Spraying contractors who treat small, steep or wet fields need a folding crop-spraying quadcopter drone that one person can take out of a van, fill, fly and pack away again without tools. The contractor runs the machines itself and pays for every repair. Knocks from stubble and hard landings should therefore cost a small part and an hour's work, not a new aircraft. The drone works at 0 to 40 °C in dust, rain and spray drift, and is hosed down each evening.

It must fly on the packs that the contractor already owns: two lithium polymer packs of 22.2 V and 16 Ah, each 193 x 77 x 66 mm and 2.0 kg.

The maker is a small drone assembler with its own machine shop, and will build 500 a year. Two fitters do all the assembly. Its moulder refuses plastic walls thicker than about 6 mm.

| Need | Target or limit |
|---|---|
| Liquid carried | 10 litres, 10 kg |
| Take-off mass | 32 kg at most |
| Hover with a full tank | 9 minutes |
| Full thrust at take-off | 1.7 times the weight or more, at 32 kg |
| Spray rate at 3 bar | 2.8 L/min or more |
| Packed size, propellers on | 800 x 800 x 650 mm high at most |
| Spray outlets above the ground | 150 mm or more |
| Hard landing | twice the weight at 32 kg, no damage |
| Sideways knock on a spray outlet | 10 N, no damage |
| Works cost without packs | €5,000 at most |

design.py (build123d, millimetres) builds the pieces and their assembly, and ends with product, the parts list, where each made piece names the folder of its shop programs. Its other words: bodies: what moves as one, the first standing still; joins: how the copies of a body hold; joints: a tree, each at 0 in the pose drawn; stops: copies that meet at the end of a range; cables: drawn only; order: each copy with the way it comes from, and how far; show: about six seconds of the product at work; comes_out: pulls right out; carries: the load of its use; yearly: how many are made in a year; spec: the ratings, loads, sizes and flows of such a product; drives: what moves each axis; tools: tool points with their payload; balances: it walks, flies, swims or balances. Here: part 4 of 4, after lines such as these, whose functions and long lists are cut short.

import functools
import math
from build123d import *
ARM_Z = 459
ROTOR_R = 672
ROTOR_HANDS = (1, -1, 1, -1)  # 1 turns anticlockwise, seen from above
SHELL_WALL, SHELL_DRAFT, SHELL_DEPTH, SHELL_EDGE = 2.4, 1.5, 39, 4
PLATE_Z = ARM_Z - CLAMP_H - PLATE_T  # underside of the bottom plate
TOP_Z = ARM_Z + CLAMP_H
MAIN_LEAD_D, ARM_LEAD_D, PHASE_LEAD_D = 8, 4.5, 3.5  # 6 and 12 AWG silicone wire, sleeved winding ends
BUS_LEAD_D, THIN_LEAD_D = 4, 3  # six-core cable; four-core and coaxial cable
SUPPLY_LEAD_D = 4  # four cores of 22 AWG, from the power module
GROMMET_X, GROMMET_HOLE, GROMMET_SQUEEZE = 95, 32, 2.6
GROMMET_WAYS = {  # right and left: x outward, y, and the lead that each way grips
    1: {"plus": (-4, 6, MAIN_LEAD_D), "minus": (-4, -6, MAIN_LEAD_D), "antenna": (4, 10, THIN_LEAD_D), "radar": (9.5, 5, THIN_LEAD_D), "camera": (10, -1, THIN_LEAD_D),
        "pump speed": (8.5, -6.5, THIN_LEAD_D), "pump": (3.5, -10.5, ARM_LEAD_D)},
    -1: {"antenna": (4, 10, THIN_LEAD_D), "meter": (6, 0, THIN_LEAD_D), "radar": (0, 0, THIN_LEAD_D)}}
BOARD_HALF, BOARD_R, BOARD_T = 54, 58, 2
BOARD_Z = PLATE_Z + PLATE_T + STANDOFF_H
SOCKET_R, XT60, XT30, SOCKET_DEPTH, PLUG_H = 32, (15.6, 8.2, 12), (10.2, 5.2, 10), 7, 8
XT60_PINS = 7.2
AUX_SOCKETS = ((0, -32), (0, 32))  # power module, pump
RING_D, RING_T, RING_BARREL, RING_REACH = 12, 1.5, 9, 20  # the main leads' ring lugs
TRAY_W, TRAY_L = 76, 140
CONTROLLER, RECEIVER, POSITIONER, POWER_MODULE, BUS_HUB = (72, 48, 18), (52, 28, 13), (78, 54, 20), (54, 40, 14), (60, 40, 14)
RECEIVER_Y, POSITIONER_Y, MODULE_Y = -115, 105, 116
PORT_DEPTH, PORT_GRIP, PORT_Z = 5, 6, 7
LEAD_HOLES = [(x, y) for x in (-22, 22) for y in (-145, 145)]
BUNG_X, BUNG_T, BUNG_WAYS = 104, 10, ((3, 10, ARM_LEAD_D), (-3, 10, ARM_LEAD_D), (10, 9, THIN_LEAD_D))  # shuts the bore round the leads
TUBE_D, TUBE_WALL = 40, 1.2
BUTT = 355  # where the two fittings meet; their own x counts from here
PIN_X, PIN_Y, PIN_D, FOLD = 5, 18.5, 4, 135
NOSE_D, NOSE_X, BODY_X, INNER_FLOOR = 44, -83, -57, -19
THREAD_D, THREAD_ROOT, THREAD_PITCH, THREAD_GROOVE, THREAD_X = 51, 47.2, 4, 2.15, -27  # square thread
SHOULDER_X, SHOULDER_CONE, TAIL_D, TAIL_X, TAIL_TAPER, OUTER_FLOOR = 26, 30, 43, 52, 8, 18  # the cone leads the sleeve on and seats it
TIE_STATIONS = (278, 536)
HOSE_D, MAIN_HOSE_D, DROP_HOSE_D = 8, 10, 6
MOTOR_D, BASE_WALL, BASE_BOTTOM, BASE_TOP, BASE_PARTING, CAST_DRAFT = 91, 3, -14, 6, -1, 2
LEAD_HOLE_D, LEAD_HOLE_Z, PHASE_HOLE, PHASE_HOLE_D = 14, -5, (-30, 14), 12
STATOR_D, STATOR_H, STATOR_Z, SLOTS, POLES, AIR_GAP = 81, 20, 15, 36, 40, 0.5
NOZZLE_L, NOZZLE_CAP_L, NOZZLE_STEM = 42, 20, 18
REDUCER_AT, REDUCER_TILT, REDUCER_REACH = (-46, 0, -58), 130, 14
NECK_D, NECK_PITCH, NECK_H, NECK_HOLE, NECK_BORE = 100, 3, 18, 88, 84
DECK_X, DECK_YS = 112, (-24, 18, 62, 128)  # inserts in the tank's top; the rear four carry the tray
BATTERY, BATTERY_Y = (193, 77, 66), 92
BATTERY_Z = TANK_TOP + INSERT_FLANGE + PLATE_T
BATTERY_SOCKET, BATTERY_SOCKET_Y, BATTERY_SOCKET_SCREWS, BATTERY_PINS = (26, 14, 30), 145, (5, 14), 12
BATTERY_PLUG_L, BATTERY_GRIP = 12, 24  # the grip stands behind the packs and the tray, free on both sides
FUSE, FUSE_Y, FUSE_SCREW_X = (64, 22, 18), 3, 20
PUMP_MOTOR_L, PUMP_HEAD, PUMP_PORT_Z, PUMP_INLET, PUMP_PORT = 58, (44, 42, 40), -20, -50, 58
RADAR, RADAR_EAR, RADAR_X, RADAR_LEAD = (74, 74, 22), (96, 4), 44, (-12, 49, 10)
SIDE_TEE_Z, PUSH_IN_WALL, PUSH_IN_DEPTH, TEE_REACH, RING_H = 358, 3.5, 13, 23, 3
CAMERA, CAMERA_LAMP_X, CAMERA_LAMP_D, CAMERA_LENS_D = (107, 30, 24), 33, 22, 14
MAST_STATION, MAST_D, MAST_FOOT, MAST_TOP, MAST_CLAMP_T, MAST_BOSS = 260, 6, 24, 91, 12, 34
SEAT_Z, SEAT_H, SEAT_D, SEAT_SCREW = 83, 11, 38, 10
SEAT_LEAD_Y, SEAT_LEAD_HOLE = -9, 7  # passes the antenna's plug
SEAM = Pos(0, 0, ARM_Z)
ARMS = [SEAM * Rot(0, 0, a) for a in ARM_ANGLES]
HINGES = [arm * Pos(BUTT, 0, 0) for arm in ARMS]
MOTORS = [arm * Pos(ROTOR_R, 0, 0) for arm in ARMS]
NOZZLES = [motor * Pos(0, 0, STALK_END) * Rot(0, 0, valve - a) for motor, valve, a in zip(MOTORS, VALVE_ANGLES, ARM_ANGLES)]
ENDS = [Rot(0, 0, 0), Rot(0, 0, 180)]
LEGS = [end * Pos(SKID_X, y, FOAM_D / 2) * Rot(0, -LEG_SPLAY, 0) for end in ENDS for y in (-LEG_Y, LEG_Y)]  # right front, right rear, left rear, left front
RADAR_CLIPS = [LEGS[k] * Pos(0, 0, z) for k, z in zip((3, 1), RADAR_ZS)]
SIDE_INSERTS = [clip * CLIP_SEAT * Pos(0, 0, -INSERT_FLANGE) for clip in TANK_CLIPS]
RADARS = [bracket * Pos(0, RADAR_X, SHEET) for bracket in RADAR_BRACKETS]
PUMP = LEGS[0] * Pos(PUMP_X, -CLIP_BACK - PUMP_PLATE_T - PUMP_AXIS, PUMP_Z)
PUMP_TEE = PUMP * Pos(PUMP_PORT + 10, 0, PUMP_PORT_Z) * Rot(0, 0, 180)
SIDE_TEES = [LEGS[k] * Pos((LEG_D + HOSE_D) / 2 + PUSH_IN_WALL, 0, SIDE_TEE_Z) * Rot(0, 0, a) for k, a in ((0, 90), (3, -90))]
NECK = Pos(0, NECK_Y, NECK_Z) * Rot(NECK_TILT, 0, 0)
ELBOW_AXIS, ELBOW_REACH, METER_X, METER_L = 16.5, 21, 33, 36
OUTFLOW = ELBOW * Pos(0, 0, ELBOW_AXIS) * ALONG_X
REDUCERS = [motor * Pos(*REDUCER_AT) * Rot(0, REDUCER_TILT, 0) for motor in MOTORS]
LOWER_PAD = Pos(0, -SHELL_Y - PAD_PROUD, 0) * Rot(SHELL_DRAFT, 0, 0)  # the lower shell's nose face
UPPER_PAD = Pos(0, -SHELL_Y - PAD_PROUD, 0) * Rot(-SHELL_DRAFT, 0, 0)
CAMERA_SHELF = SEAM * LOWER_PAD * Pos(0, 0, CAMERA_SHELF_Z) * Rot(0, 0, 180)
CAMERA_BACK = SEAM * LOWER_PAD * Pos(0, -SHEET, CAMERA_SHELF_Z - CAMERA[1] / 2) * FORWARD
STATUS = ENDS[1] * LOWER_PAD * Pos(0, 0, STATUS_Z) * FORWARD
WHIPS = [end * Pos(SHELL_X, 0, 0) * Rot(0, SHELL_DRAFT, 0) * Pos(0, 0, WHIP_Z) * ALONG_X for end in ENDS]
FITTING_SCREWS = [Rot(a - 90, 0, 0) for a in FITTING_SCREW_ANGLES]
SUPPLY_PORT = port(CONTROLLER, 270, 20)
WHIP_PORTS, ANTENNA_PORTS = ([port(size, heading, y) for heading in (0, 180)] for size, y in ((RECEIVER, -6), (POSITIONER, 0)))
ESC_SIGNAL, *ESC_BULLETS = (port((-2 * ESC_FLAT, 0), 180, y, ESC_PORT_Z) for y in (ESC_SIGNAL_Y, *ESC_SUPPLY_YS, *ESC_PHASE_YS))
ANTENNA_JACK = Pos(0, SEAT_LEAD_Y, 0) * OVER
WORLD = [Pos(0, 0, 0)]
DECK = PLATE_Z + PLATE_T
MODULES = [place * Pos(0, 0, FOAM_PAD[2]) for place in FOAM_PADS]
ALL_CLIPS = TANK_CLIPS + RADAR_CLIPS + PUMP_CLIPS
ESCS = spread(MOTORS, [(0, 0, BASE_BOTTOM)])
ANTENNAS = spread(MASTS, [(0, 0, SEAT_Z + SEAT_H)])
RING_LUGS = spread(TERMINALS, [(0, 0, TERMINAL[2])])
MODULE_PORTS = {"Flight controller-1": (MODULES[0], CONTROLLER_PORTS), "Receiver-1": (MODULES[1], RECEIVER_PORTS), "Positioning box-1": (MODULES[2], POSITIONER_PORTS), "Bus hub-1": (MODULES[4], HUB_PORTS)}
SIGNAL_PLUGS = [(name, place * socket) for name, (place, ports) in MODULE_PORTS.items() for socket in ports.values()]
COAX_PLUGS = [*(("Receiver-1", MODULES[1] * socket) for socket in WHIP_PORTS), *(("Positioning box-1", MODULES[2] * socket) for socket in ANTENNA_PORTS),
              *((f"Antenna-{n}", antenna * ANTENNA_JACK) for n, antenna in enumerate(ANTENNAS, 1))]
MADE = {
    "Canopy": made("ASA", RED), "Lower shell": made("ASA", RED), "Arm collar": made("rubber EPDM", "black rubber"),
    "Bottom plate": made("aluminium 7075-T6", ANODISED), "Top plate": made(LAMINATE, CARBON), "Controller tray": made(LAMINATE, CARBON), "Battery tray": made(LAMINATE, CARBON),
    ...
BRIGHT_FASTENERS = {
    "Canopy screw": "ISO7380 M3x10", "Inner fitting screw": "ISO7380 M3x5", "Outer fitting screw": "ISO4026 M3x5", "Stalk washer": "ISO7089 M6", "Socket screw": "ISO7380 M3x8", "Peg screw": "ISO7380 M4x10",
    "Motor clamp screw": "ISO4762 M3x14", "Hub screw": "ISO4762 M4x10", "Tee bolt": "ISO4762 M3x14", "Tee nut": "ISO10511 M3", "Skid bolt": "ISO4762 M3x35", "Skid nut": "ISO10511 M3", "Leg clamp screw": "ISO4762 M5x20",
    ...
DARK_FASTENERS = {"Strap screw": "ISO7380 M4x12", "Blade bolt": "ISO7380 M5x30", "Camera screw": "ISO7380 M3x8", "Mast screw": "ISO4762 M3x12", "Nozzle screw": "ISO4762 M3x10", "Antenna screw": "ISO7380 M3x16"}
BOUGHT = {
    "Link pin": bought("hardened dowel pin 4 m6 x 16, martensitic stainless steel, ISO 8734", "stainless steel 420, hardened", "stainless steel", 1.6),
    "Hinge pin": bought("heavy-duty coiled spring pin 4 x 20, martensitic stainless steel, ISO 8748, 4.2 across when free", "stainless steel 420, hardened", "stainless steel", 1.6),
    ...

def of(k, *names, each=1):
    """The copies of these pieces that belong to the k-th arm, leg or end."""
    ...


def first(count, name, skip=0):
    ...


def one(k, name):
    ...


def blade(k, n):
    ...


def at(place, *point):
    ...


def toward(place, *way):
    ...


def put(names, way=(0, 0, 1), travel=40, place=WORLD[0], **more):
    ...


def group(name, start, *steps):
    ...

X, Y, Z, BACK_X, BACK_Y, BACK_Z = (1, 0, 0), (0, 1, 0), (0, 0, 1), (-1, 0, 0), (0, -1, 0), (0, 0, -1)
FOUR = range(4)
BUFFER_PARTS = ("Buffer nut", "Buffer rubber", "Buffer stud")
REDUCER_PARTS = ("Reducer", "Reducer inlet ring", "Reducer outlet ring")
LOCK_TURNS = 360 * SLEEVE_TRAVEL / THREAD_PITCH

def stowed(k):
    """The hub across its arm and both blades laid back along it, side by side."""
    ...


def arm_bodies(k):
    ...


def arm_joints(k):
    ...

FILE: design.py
def arm_joins(k):
    locked = (("Hub screw", 4, "Bell"), ("Strap screw", 2, "Hub"), ("Blade bolt", 2, "Hub"), ("Inner fitting screw", 3, "Inner fitting"), ("Outer fitting screw", 3, "Outer fitting"),
              ("Motor peg screw", 1, "Motor base"))
    pairs = [("Inner fitting", "Inner arm", "glue"), ("Outer fitting", "Outer tube", "glue"), ("Link pin", "Inner fitting", "press"), ("Hinge link", "Inner fitting", "glue"), ("Hinge pin", "Outer fitting", "press"),
             ("Arm collar", "Inner arm", "press"), ("Motor base", "Outer tube", "clamp"), ("Motor clamp", "Outer tube", "clamp"), ("Lead bush", "Motor base", "press"), ("Stator", "Motor base", "glue"),
             ("Magnet ring", "Bell", "glue"), ("Rotor shaft", "Bell", "press"), ("Stalk", "Stalk socket", "glue"), ("Nozzle body", "Stalk", "clamp"), ("Inner tie", "Inner fitting", "tie"),
             ("Outer tie", "Outer tube", "tie"), ("Arm socket", None, "solder"), ("Arm fuse", None, "solder"), ("Arm plug", "Arm socket", "press"), ("Drop hose", "Reducer", "press"),
             ("Drop hose", "Nozzle body", "press"), ("Arm bung", "Inner arm", "press"), ("Throttle plug", "Speed controller", "press")]
    return [*([one(k, a), one(k, b) if b else "Distribution board-1", how] for a, b, how in pairs),
            *([ring, one(k, "Motor base"), "press"] for ring in of(k, "Bearing outer ring", each=2)), *([ring, one(k, "Rotor shaft"), "glue"] for ring in of(k, "Bearing inner ring", each=2)), *([plug, one(k, "Speed controller"), "press"] for plug in of(k, "Bullet plug", each=5)),
            *([screw, one(k, nut), "glue"] for name, count, nut in locked for screw in of(k, name, each=count)),
            *([half, one(k, "Inner arm"), "clamp"] for half in of(k, "Root saddle", "Root cap", each=2))]


def arm_order(k):
    """An arm is built on the bench, from its root outward."""
    arm, n = ARMS[k], k + 1
    screws = lambda name: [put(screw, Z, 10, arm * turn) for screw, turn in zip(of(k, name, each=3), FITTING_SCREWS)]
    mast = [put(one(k - 2, "Mast clamp"), X, 100, arm), put(one(k - 2, "Mast screw")), put(one(k - 2, "Mast")), put(one(k - 2, "Antenna seat")), put(one(k - 2, "Antenna")),
            put(of(k - 2, "Antenna screw", each=2), BACK_Z, 20), put(one(k + 2, "Coax plug"), BACK_Z, 20)] if k >= 2 else []
    return [
        group(f"bell {n}", one(k, "Bell"), put(one(k, "Rotor shaft"), Z, 60), put(one(k, "Magnet ring"), BACK_Z), put(one(k, "Preload spring"), BACK_Z, 50)),
        group(f"sleeve {n}", one(k, "Lock sleeve"), put(one(k, "Sleeve ring"), X, 10, arm)),
        group(f"cover {n}", one(k, "Controller cover"), put(of(k, *BUFFER_PARTS), BACK_Z), put(one(k, "Stalk washer")), put(one(k, "Stalk screw")), put(one(k, "Stalk socket"), BACK_Z),
              put(one(k, "Speed controller")), put(of(k, "Controller screw", each=2), BACK_Z), put(of(k, "Bullet plug", each=5) + of(k, "Throttle plug"), BACK_X, 12, arm)),
        group(f"power unit {n}", one(k, "Motor base"), put(of(2 * k, "Bearing outer ring", "Bearing inner ring"), BACK_Z), put(of(2 * k + 1, "Bearing outer ring", "Bearing inner ring")),
              put(one(k, "Lead bush"), BACK_X, 70, arm), put(one(k, "Stator")), put(f"@bell {n}", Z, 60), put(one(k, "Circlip"), BACK_Z, 25), put(f"@cover {n}", BACK_Z),
              put(of(k, "Cover screw", each=4), BACK_Z, 80), put(one(k, "Stalk"), BACK_Z), put(of(k, "Nozzle body", "Nozzle cap", "Nozzle tip"), BACK_Z), put(one(k, "Nozzle screw"), BACK_Y, 20, NOZZLES[k]),
              {"put": of(k, "Drop hose"), "in_place": "threaded"}, put(of(k, *REDUCER_PARTS), BACK_Z, 25, REDUCERS[k])),
        group(f"outer tube {n}", one(k, "Outer tube"), put(one(k, "Outer fitting"), BACK_X, 50, arm), *screws("Outer fitting screw")),
        group(f"whole arm {n}", one(k, "Inner arm"), put(one(k, "Arm bung"), BACK_X, 50, arm), put(one(k, "Arm collar"), BACK_X, 120, arm), *mast, put(one(k, "Inner fitting"), X, 80, arm), *screws("Inner fitting screw"),
              put(one(k, "Hinge link"), X, 30, arm), put(one(k, "Link pin")), put(f"@outer tube {n}", X, 40, arm), put(one(k, "Hinge pin")),
              {"put": [f"@sleeve {n}"], "path": [[round(v * s, 3) for v in toward(arm, *X)] for s in (16, 300)], "lead": THREAD_PITCH, "at": at(HINGES[k], 0, 0, 0)},
              put(f"@power unit {n}", X, 70, arm), put(one(k, "Motor peg screw"), BACK_Z, 10), put(one(k, "Motor clamp")), put(of(k, "Motor clamp screw", each=4))),
    ]


def propeller_order(k):
    return [put(one(k, "Hub")), put(of(k, "Hub screw", each=4)), put(of(k, "Blade bush", each=2)), put(of(k, "Blade washer", each=2)), put([blade(k, 0), blade(k, 1)]),
            put(of(k, "Wave washer", each=2)), put(one(k, "Hub strap")), put(of(k, "Strap screw", "Blade bolt", each=2))]


def leg_order(k):
    leg, clamps = LEGS[k], {0: (0, 7, 6), 1: (1, 5), 2: (2,), 3: (3, 4)}[k]
    return [put(one(k, "Leg"), BACK_Z, 50, leg), put(one(k, "Leg bolt"), X, 40, leg), put(one(k, "Leg nut"), BACK_X, 12, leg),
            *(step for n in clamps for step in (put(one(n, "Leg clamp"), BACK_Z, 320, leg), put(one(n, "Leg clamp peg"), X, 10, ALL_CLIPS[n])))]


def skid_order(side):
    leg = LEGS[2 * side]
    return [put(one(side, "Skid"), BACK_Z, 30), put([one(4 * side + n, "Tee half") for n in (0, 2)], X, 30, leg), put([one(4 * side + n, "Tee half") for n in (1, 3)], BACK_X, 30, leg),
            put(of(side, "Tee bolt", each=4) + of(side, "Skid bolt", each=2), X, 35, leg), put(of(side, "Tee nut", each=4) + of(side, "Skid nut", each=2), BACK_X, 15, leg),
            *(put(one(2 * side + n, "Skid foam"), way, 200, leg) for n, way in enumerate((BACK_Y, Y)))]


def radar_order(k):
    clip = RADAR_CLIPS[k]
    return [group(f"radar {k + 1}", one(k, "Radar bracket"), put(one(k, "Radar stud"), X, 20, clip), put(one(k, "Stud screw"), BACK_X, 20, clip), put(one(k, "Radar"), Y, 30, clip),
                  put(of(k, "Radar screw", each=4), Y, 20, clip), put(of(k, "Radar nut", each=4), BACK_Y, 15, clip)), put(f"@radar {k + 1}", Y, 60, clip), put(one(k + 4, "Leg clamp screw"), X, 30, clip)]


def plug_order(name, plugs, *modules):
    return [put(one(n, name), Z, 8, place) for n, (module, place) in enumerate(plugs) if module in modules]


ORDER = [
    {"put": ["Bottom plate-1"]}, put(first(8, "Root saddle")), put(first(24, "Saddle screw"), BACK_Z), put(first(4, "Leg socket"), BACK_Z), put(first(16, "Leg socket screw")),
    {"put": ["Edge seal-1"], "in_place": "wound"}, put(["Grommet-1", "Signal grommet-1"]), put(first(4, "Standoff")), put(first(4, "Standoff screw"), BACK_Z),
    group("board", "Distribution board-1", put(first(4, "Arm socket") + first(4, "Arm fuse") + first(2, "Small socket") + first(2, "Main terminal"))), put("@board"), put(first(4, "Board screw")),
    put(first(2, "Foam pad", 3)), put(["Power module-1", "Bus hub-1"]), *plug_order("Signal plug", SIGNAL_PLUGS, "Bus hub-1"),
    group("camera", "Camera bracket-1", put(["Camera-1", "Camera lamp-1", "Camera lamp-2", "Camera lens-1"], BACK_Z), put(first(2, "Camera screw"), Z, 25, CAMERA_SHELF)),
    group("shell", "Lower shell-1", put("@camera", BACK_Y), put(first(2, "Bracket screw"), BACK_Y, 20, LOWER_PAD), put(first(2, "Bracket nut"), Y, 15, LOWER_PAD), put("Status lamp-1", Y),
          *(step for k in (0, 1) for step in (put(one(k, "Radio whip"), Z, 20, WHIPS[k]), put(one(k, "Whip nut"), BACK_Z, 15, WHIPS[k])))),
    put("@shell", BACK_Z, 80), put(first(4, "Shell screw")),
    *(step for k in FOUR for step in leg_order(k)),
    group("tank", "Tank-1", put("Filler neck-1", Z, 20, NECK), put("Outlet-1", BACK_Z, 20), put(first(8, "Insert boss", 4) + first(8, "Tank insert", 4)),
          *(put(of(k, "Insert boss", "Tank insert"), Z, 15, SIDE_INSERTS[k]) for k in FOUR),
          put("Sump ring-1", BACK_Z, 10), group("sump cap", "Sump cap-1", put("Strainer-1")), put("@sump cap", BACK_Z, 50),
          put(["Elbow-1", "Elbow ring-1"], BACK_Z), put("Outlet tube-1", X, 50), put(["Flow meter-1", *first(2, "Meter ring")], X),
          group("tray", "Battery tray-1", put(first(2, "Battery socket") + ["Main fuse-1"]), put(first(6, "Socket screw"), BACK_Z)), put("@tray"), put(first(4, "Tray screw"))),
    put("@tank", BACK_Z, 330), *(put(one(k, "Leg clamp screw"), X, 30, LEGS[k]) for k in FOUR), *skid_order(0), *skid_order(1),
    *(step for k in FOUR for step in arm_order(k)), put([f"@whole arm {k + 1}" for k in FOUR], Z, 330),
    put(first(4, "Arm plug") + first(2, "Small plug")), put(first(2, "Ring lug")), put(first(2, "Terminal screw")), put(first(8, "Root cap")), put(first(16, "Root screw"), Z, 50),
    group("top", "Top plate-1", put(first(2, "Canopy bar"), BACK_Z), put(first(4, "Bar screw")), put(first(4, "Standoff", 4)), put(first(4, "Standoff screw", 4), BACK_Z)),
    put("@top", Z, 100), put(first(16, "Top plate screw") + first(8, "Peg screw")), put("Controller tray-1"), put(first(4, "Board screw", 4)), put(first(3, "Foam pad")),
    put(["Flight controller-1", "Receiver-1", "Positioning box-1"]), *plug_order("Signal plug", SIGNAL_PLUGS, "Flight controller-1", "Receiver-1", "Positioning box-1"),
    put("Supply plug-1", Z, 8, MODULES[0] * SUPPLY_PORT), *plug_order("Coax plug", COAX_PLUGS, "Receiver-1", "Positioning box-1"), *radar_order(0), *radar_order(1),
    put("Pump plate-1", BACK_Y), put(first(2, "Pump clamp bolt"), Y, 30), put(first(2, "Pump clamp nut"), BACK_Y),
    put(["Pump motor-1", "Pump rotor-1", "Pump head-1", *first(4, "Pump lid screw"), "Pump inlet-1", "Pump outlet-1", "Pressure switch-1"], BACK_Y, 60), put(first(4, "Pump screw"), BACK_Y), put(first(4, "Pump nut"), Y, 12),
    put(["Pump tee-1", *first(2, "Pump tee ring")], X, 30, PUMP),
    *(put(of(n, "Side tee") + of(n, "Side tee ring", each=3), X, 20, LEGS[k]) for n, k in enumerate((0, 3))),
    {"put": first(4, "Inner tie") + first(4, "Outer tie") + first(2, "Leg tie"), "in_place": "tied"},
    group("canopy", "Canopy-1", put(first(2, "Side seal") + first(2, "End seal"), BACK_Z, 10)),
    put("@canopy", Z, 130), put(first(2, "Canopy screw"), BACK_Y, 20, UPPER_PAD), put(first(2, "Canopy screw", 2), BACK_Y, 20, ENDS[1] * UPPER_PAD),
    *(step for k in FOUR for step in propeller_order(k)),
    group("cap", "Filler cap-1", put("Cap seal-1", BACK_Z, 25, NECK), put("Vent-1", Z, 20, NECK)), put("@cap", Z, 25, NECK),
    put("Battery-1", Y, 200), put("Battery-2", Y, 120), {"put": first(2, "Battery strap"), "in_place": "wound"},
    put(first(2, "Battery plug"), Y),
]

JOINS = [
    *(join for k in FOUR for join in arm_joins(k)),
    *([one(k, "Small socket"), "Distribution board-1", "solder"] for k in (0, 1)), *([one(k, "Small plug"), one(k, "Small socket"), "press"] for k in (0, 1)),
    *([one(k, "Foam pad"), other, "glue"] for k, pair in enumerate((("Controller tray-1", "Flight controller-1"), ("Top plate-1", "Receiver-1"), ("Top plate-1", "Positioning box-1"),
                                                                    ("Bottom plate-1", "Power module-1"), ("Bottom plate-1", "Bus hub-1"))) for other in pair),
    ["Status lamp-1", "Lower shell-1", "glue"], ["Supply plug-1", "Flight controller-1", "press"], *([*of(k, "Battery plug", "Battery socket"), "press"] for k in (0, 1)),
    *(join for k in (0, 1) for join in ([one(k, "Mast clamp"), one(k + 2, "Inner arm"), "clamp"], [one(k, "Mast"), one(k, "Mast clamp"), "glue"], [one(k, "Mast"), one(k, "Antenna seat"), "glue"])),
    *([one(n, "Tee half"), one(n // 2, "Leg"), "clamp"] for n in range(8)),
    *([one(n, "Skid foam"), one(n // 2, "Skid"), "press"] for n in FOUR), *([one(n, "Leg clamp"), one(k, "Leg"), "clamp"] for n, k in enumerate((0, 1, 2, 3, 3, 1, 0, 0))),
    ["Filler neck-1", "Tank-1", "weld"], ["Outlet-1", "Tank-1", "weld"], *([grommet, "Bottom plate-1", "press"] for grommet in ("Grommet-1", "Signal grommet-1")), *([boss, "Tank-1", "weld"] for boss in first(12, "Insert boss")),
    *([seal, "Canopy-1", "glue"] for seal in first(2, "Side seal") + first(2, "End seal")), *([terminal, "Distribution board-1", "solder"] for terminal in first(2, "Main terminal")),
    *([one(n, name), module, "press"] for name, plugs in (("Signal plug", SIGNAL_PLUGS), ("Coax plug", COAX_PLUGS)) for n, (module, _) in enumerate(plugs)),
    ["Cap seal-1", "Filler cap-1", "press"], ["Vent-1", "Filler cap-1", "snap"], ["Outlet tube-1", "Elbow-1", "press"], ["Outlet tube-1", "Flow meter-1", "press"], ["Pump tee-1", "Pump outlet-1", "press"],
    *([one(n, "Leg tie"), other, "tie"] for n, k in enumerate((0, 3)) for other in (one(k, "Leg"), one(n, "Side tee"))),
    *([strap, other, "tie"] for strap in first(2, "Battery strap") for other in ("Battery tray-1", "Battery-1", "Battery-2")),  # they close by hook and loop
]


def lead(d, finish, *runs):
    """A cable from runs of (body, place, points). A point may carry its direction; the others take that of the curve through their neighbours."""
    points = [(body, Vector(at(place, *p[:3])), Vector(toward(place, *p[3])) if p[3:] else None) for body, place, *run in runs for p in run]
    through = []
    for n, (body, here, way) in enumerate(points):
        way = way or (here - points[n - 1][1]).normalized() + (points[n + 1][1] - here).normalized()
        through.append([body, list(here), [round(v, 4) for v in way.normalized()]])
    return {"d": d, "finish": finish, "through": through}


def run(*points, place=WORLD[0]):
    return ("frame", place, *points)


def through_grommet(side, way):
    x, y, _ = GROMMET_WAYS[side][way]
    return run(*((side * (GROMMET_X + x), y, z, Z) for z in (PLATE_Z - SHELL_EDGE - 8, DECK + 3)))


def plugged(place, way, body="frame"):
    """The tail of the plug at this place; a cable leaves it along Z and arrives along BACK_Z."""
    return (body, place, (0, 0, PORT_GRIP, way))


def socket_of(module, name, way):
    place, ports = MODULE_PORTS[module + "-1"]
    return plugged(place * ports[name], way)


PLUS, MINUS, PHASE, SIGNAL, COAX, HOSE = "#d42a1e rubber", "black rubber", "#e07a1e rubber", "#202022 rubber", "#c8c8c8 rubber", "#d5dade plastic"
MOUTH, SEATED = TEE_REACH + RING_H, TEE_REACH - PUSH_IN_DEPTH
MODULE_Z, HUB_Z, UPPER_Z = (MODULES[n].position.Z + PORT_Z for n in (0, 4, 1))  # of the sockets on the tray, the bottom plate and the top plate
PLUG_TOP, SMALL_PLUG_TOP = (BOARD_Z + BOARD_T + size[2] + PLUG_H for size in (XT60, XT30))


def arm_cables(k):
    arm, body, side, x = ARMS[k], f"arm {k + 1}", (-1, 1)[k % 2], (-1, 1, 1, -1)[k]
    y, wall, top = (-1, -1, 1, 1)[k], ROTOR_R - MOTOR_D / 2, PLUG_TOP - ARM_Z
    hinge = lambda y, z: [run((BUTT + INNER_FLOOR, y, z, X), place=arm), (body, arm, (BUTT + OUTER_FLOOR, y, z, X))]
    waves = lambda start, count, y, z: [(start + 45 * n, y, z + (12, -12)[n % 2], X) for n in range(count)]  # the slack that folding takes up
    bung = lambda y, z: [(BUNG_X + s, y, z, X) for s in (0, BUNG_T)]
    outward = lambda y, z, low, socket: [(body, arm, *waves(410, 4, y, z), (wall - 12, y, low, X), (wall + 5, y, low, X)), plugged(ESCS[k] * socket, BACK_Z, body)]
    power = [lead(ARM_LEAD_D, finish, run((SOCKET_R, way * XT60_PINS / 2, top, Z), (SOCKET_R + 15, way * XT60_PINS / 2, top + 15, X), *bung(*BUNG_WAYS[n][:2]), *waves(110, 5, way * 2.4, -2)[1:], place=arm),
                  *hinge(5.5 + way * 2.4, 2.5), *outward(way * 2.4, -2, -6.6, ESC_BULLETS[n])) for n, (way, finish) in enumerate(((1, PLUS), (-1, MINUS)))]
    signal = lead(THIN_LEAD_D, SIGNAL, socket_of("Flight controller", f"rotor {k + 1}", Z), run((x * 51, y * 15, MODULE_Z - 11, BACK_Z)),
                  run((52, side * 21, 20), (72, side * 11, 10), *bung(side * BUNG_WAYS[2][0], BUNG_WAYS[2][1]), *waves(110, 4, side * 6.5, 0.5)[1:], *waves(290, 1, side * 2, 3), place=arm),
                  *hinge(5.5, 6.5), *outward(0, 2.5, -2.2, ESC_SIGNAL))
    phases = [lead(PHASE_LEAD_D, PHASE, plugged(ESCS[k] * socket, Z, body), (body, MOTORS[k], *((PHASE_HOLE[0], PHASE_HOLE[1] + dy, z, Z) for z in (BASE_TOP - 1, STATOR_Z - 3.5))))
              for socket, dy in zip(ESC_BULLETS[2:], (-3.6, 0, 3.6))]
    tee = SIDE_TEES[x < 0]
    start = ([run((0, 0, SEATED, Z), (0, 0, MOUTH, Z), place=tee), run((x * 142, -82, 412), (x * 146, -116, 415))] if y < 0
             else [run((SEATED, 0, 0, X), (MOUTH, 0, 0, X), place=tee), run((x * 163, 66, 376))])
    hose = lead(HOSE_D, HOSE, *start, run((225, -side * 8, -36), (TIE_STATIONS[0], 0, -(NOSE_D + HOSE_D + 0.2) / 2, X), (325, 5, -34), place=arm),
                (body, arm, (400, 8, -36), (460, 4, -34), (TIE_STATIONS[1], 0, -(TUBE_D + HOSE_D + 0.2) / 2, X), (572, 0, -29)), (body, REDUCERS[k], (0, 0, -REDUCER_REACH - RING_H, Z), (0, 0, PUSH_IN_DEPTH - REDUCER_REACH, Z)))
    return [*power, signal, *phases, hose]


def battery_cables():
    """Each pack ends in a plug; the sockets and the fuse between them put the packs in series. The main leads are made up on the bench and end in ring lugs."""
    x, z, pin, tail = DECK_X, BATTERY_Z + BATTERY_SOCKET[1] / 2, BATTERY_PINS / 2, BATTERY_SOCKET_Y + BATTERY_SOCKET[2] + BATTERY_GRIP
    loop = tail + 6
    packs = [lead(MAIN_LEAD_D, finish, run((side * BATTERY[0] / 2, start - way * pin, z + 50, (side, 0, 0)), (side * (x + 15 + way * pin), start + 31, z + 50, Y),
                                           (side * (x + 15 + way * pin), loop, z + 50, Y), (side * (x + 7 + way * pin), loop + 26, z + 25, BACK_Z), (side * (x + way * pin), loop, z, BACK_Y),
                                           (side * (x + way * pin), tail, z, BACK_Y)))
             for side, start in ((1, BATTERY_Y + 16), (-1, BATTERY_Y - 12)) for way, finish in ((side, PLUS), (-side, MINUS))]
    socket = lambda side, way: (side * (x + way * pin), BATTERY_SOCKET_Y, z, BACK_Y)
    lug = lambda n: run((RING_REACH, 0, RING_BARREL / 2, BACK_X), place=RING_LUGS[n])
    links = [lead(MAIN_LEAD_D, PLUS, run(socket(side, -1), (side * (x - pin), FUSE_Y + 26, z, BACK_Y), *((side * s, FUSE_Y, z, (-side, 0, 0)) for s in (x - pin - 26, FUSE[0] / 2)))) for side in (1, -1)]
    return [*packs, *links, lead(MAIN_LEAD_D, PLUS, run(socket(1, 1), (x + pin, 80, z, BACK_Y), (x + 2, 40, z + 14), (96, 13, 382)), through_grommet(1, "plus"), lug(1)),
            lead(MAIN_LEAD_D, MINUS, run(socket(-1, 1), (-x - pin, 18, z, BACK_Y), (-86, -14, z, X), (10, -14, z, X), (56, -12, z + 14), (86, -7, 385)), through_grommet(1, "minus"), lug(0))]


def to_hub(side, n, name):
    """From a grommet along the bottom plate, under a rear arm, to the bus hub."""
    return [run((side * (102 + 5 * n), 20, 449), (side * (99 + 5 * n), 44, 440), (side * (94 + 5 * n), 66, DECK + 3), (side * 64, 100 + 6 * n, DECK + 3)), socket_of("Bus hub", name, BACK_Z)]


def side_cables(side):
    """The positioning antenna and the radio whip of one side."""
    n, out = side < 0, -side
    return [lead(THIN_LEAD_D, COAX, plugged(ANTENNAS[n] * ANTENNA_JACK, Z), run((MAST_STATION, side * SEAT_LEAD_Y, SEAT_Z - 8, BACK_Z), (250, out * 22, 26), (236, out * 30, -12), place=ARMS[2 + n]),
                 run((side * 162, 92, 410), (side * 146, 34, 400), (side * 108, 13, 400)), through_grommet(side, "antenna"),
                 run((side * 100, 15, 458), (side * 109, 42, 483), (side * 100, 62, 495)), plugged(MODULES[2] * ANTENNA_PORTS[n], BACK_Z)),
            lead(THIN_LEAD_D, SIGNAL, run((0, 0, -9, BACK_Z), place=SEAM * WHIPS[n]), run((side * 120, -20, 458), (side * 112, -48, 484), (side * 98, -68, 495), (side * 62, -112, 495)),
                 plugged(MODULES[1] * WHIP_PORTS[n], BACK_Z))]


def module_cables():
    hole, controller = LEAD_HOLES[-1], lambda name: socket_of("Flight controller", name, BACK_Z)
    return [
        lead(3.5, PLUS, run((*AUX_SOCKETS[0], SMALL_PLUG_TOP, Z), (0, -46, SMALL_PLUG_TOP + 13, BACK_Y), (0, -74, 452), (0, POWER_MODULE[1] / 2 - MODULE_Y, HUB_Z, BACK_Y))),
        lead(SUPPLY_LEAD_D, SIGNAL, run((hole[0], -MODULE_Y - POWER_MODULE[1] / 2, HUB_Z, BACK_Y), (hole[0], -hole[1] - 5, HUB_Z + 14, Z), (hole[0], -hole[1], TOP_Z + 6, Z),
                                        (hole[0], -128, MODULE_Z, Y)), plugged(MODULES[0] * SUPPLY_PORT, BACK_Z)),
        lead(BUS_LEAD_D, SIGNAL, socket_of("Receiver", "controller", Z), run((0, -TRAY_L / 2, MODULE_Z - 4)), controller("receiver")),
        lead(BUS_LEAD_D, SIGNAL, socket_of("Positioning box", "controller", Z), controller("positioner")),
        lead(THIN_LEAD_D, SIGNAL, socket_of("Bus hub", "controller", Z), run((-16, 66, 456), (-20, 36, 480), (-38, 6, 487), (-51, 0, MODULE_Z - 9, Z)), controller("hub")),
        lead(BUS_LEAD_D, SIGNAL, run((0, 0, 0, BACK_Z), (0, 0, -6, BACK_Z), place=SEAM * STATUS), run((8, 128, 456), (18, 70, 460), (18, 40, 478), (22, 14, 483), (38, 5, 484, X)),
             run((51, 5, MODULE_Z - 12, Z)), controller("lamp")),
        lead(THIN_LEAD_D, SIGNAL, run((CAMERA[0] / 2, 0, 8, X), place=CAMERA_BACK), run((80, -166, 414), (86, -110, 412), (86, -50, 406), (106, -20, 400)), through_grommet(1, "camera"),
             run((106, -12, 462), (108, -38, 484), (94, -58, 496), (58, -102, UPPER_Z)), socket_of("Receiver", "camera", BACK_Z)),
    ]


def spray_cables():
    meter = METER_X + METER_L * 0.7
    return [
        lead(MAIN_HOSE_D, HOSE, run(*((0, 0, METER_X + METER_L + s, Z) for s in (-PUSH_IN_DEPTH, RING_H)), place=OUTFLOW), run((145, -114, 104)),
             run(*((PUMP_INLET + s, 0, PUMP_PORT_Z, X) for s in (0, PUSH_IN_DEPTH)), place=PUMP)),
        lead(HOSE_D, HOSE, run((0, 0, SEATED, Z), (0, 0, MOUTH, Z), place=PUMP_TEE), run((72, -40, 192), (32, -14, 268), place=LEGS[0]), run((0, 0, -MOUTH, Z), (0, 0, -SEATED, Z), place=SIDE_TEES[0])),
        lead(HOSE_D, HOSE, run((0, 0, -SEATED, BACK_Z), (0, 0, -MOUTH, BACK_Z), place=PUMP_TEE), run((306, -102, 86), (240, -90, 66), (130, -70, 70), (36, -44, 98), (-60, -30, 128), (-150, -18, 205)),
             run((20, -20, 280), place=LEGS[3]), run((0, 0, -MOUTH, Z), (0, 0, -SEATED, Z), place=SIDE_TEES[1])),
        lead(ARM_LEAD_D, SIGNAL, run((0, 0, PUMP_MOTOR_L, Z), place=PUMP), run((6, -30, 250), (-2, -20, 310), (-26, -14, 350), place=LEGS[0]), run((102, -30, 378)), through_grommet(1, "pump"),
             run((84, -16, 470), (50, -14, 476), (16, 8, 477), (*AUX_SOCKETS[1], SMALL_PLUG_TOP, BACK_Z))),
        lead(THIN_LEAD_D, SIGNAL, run((5, 0, PUMP_MOTOR_L, Z), place=PUMP), run((11, -30, 250), (3, -20, 310), (-21, -14, 352), place=LEGS[0]), run((107, -27, 380)), through_grommet(1, "pump speed"),
             run((92, -6, 470), (64, -5, 478, BACK_X), (51, -5, MODULE_Z - 12, Z)), socket_of("Flight controller", "pump", BACK_Z)),
        lead(THIN_LEAD_D, SIGNAL, run((0, -11.5, meter, BACK_Y), place=OUTFLOW), run((44, -70, 128), (-50, 6, 156), (-122, 10, 218), (-166, 10, 272), (-146, 8, 345), (-104, 2, 395)), through_grommet(-1, "meter"), *to_hub(-1, 1, "meter")),
        lead(3, SIGNAL, run((*RADAR_LEAD, Y), place=RADARS[0]), run((-72, -76, 104), (-56, -56, 140), (-66, -10, 160), (-124, 0, 218), (-166, 0, 272), (-144, 0, 345), (-98, -2, 392)), through_grommet(-1, "radar"), *to_hub(-1, 0, "left radar")),
        lead(3, SIGNAL, run((*RADAR_LEAD, Y), place=RADARS[1]), run((66, 62, 132), (70, 24, 166), (124, 4, 218), (166, 0, 272), (146, 2, 345), (108, 4, 392)), through_grommet(1, "radar"), *to_hub(1, 0, "right radar")),
    ]


# 44.4 V, 75 A in hover and 240 A peak: two packs in series through a 200 A fuse, 200 A anti-spark plugs, 6 AWG leads and bolted lugs to the coated distribution board, which bears the peak.
# There is no stop button: the radio disarms the motors, and pulling either battery plug stops everything. The flight controller is set to stop the motors when the link is lost for 1 s on the ground.
# Each rotor: 44.4 V, 58 A peak by an 80 A fuse on the board, XT60, 12 AWG (in a 10 mm braided sleeve, 120 long, at the hinge) and bullet plugs to its own speed controller, which limits the current; three phase leads to the stator, throttle and telemetry from the flight controller.
# Pump: 44.4 V, 2.3 A by a 5 A fuse and XT30, to its own controller; its speed lead has a plug of its own at the flight controller.
# Power module: 44.4 V, 1 A by a 3 A fuse and XT30; it gives 12 V, 3 A and 5 V, 3 A to the flight controller, each with its own return, by 22 AWG and a 3 A supply plug.
# The flight controller feeds the receiver (two whips, camera and lamps), the positioning box (two antennas), the status lamp and the bus hub (two radars, flow meter).
CABLES = [*battery_cables(), *(cable for k in FOUR for cable in arm_cables(k)), *side_cables(1), *side_cables(-1), *module_cables(), *spray_cables()]

EVERY_ARM = lambda name, value: {f"{name} {k + 1}": value for k in FOUR}
STOWED = {name: value for k in FOUR for name, value in stowed(k).items()}
SPUN = {f"rotor {k + 1}": ROTOR_HANDS[k] * 2160 + STOWED[f"rotor {k + 1}"] for k in FOUR}

product = {
    "name": "Folding 10 litre crop-spraying quadcopter",
    "yearly": 500,
    "pieces": {**{name: {"folder": name.lower().replace(" ", "_"), **piece} for name, piece in MADE.items()}, **BOUGHT,
               **{name: {"bought": size, "finish": "stainless steel"} for name, size in BRIGHT_FASTENERS.items()},
               **{name: {"bought": size, "finish": "blackened stainless steel"} for name, size in DARK_FASTENERS.items()}},
    "bodies": {"frame": ["Bottom plate-1"], **{name: body for k in FOUR for name, body in arm_bodies(k).items()}, "pump rotor": ["Pump rotor-1"], "cap": ["Filler cap-1", "Cap seal-1", "Vent-1"]},
    "joins": JOINS,
    "joints": [*(joint for k in FOUR for joint in arm_joints(k)),
               {"name": "pump", "type": "hinge", "on": "frame", "moves": "pump rotor", "at": at(PUMP, 0, 0, 10), "axis": toward(PUMP, *Z)},
               {"name": "cap", "type": "screw", "on": "frame", "moves": "cap", "at": at(NECK, 0, 0, 0), "axis": toward(NECK, *Z), "pitch": NECK_PITCH, "range": [0, 1800], "comes_out": True}],
    "stops": [{"joint": f"fold {k + 1}", "at": angle, "between": of(k, "Outer fitting", "Inner fitting")} for k in FOUR for angle in (0, FOLD)],
    "drives": [*({"joint": f"rotor {k + 1}", "by": of(k, "Stator", "Magnet ring"), "rated": 3, "peak": 5.5, "speed": 4300 * 6} for k in FOUR),  # 2.4 N m and 2,900 rpm in hover; full speed, with 150 N of thrust, takes charged packs
               {"joint": "pump", "by": ["Pump motor-1", "Pump rotor-1"], "rated": 0.2, "peak": 0.35, "speed": 3000 * 6}],
    "tools": [{"on": "Tank-1", "at": [0, -30, 240], "payload_kg": 10}],
    "balances": True,
    "carries": [{"on": ["Tank-1"], "newtons": 100}],
    "cables": CABLES,
    "order": ORDER,
    "show": [{"move": {**SPUN, "pump": 3600}, "seconds": 3, "steady": True},
             {"move": {**EVERY_ARM("lock", LOCK_TURNS), **{name: value for name, value in STOWED.items() if name.startswith("blade")}}, "seconds": 1.2},
             {"move": EVERY_ARM("fold", FOLD), "seconds": 1.8}],
    "spec": {"grams": 12300 + 4000,
             "volts": 44.4, "watts": 3300, "run_hours": 0.15, "loads": [{"on": base, "newtons": 150, "way": Z} for base in first(4, "Motor base")],
             "flows": [{"of": "water", "bar": 0.05, "in": at(NECK, 0, 0, 5), "out": at(OUTFLOW, 0, 0, METER_X + METER_L - 2), "bore": 6},
                       *({"of": "water", "bar": 5, "in": at(REDUCERS[k], 0, 0, 2 - REDUCER_REACH), "out": at(NOZZLES[k], 0, 0, -NOZZLE_L - NOZZLE_CAP_L - 2), "bore": 1.5} for k in FOUR)]},
}
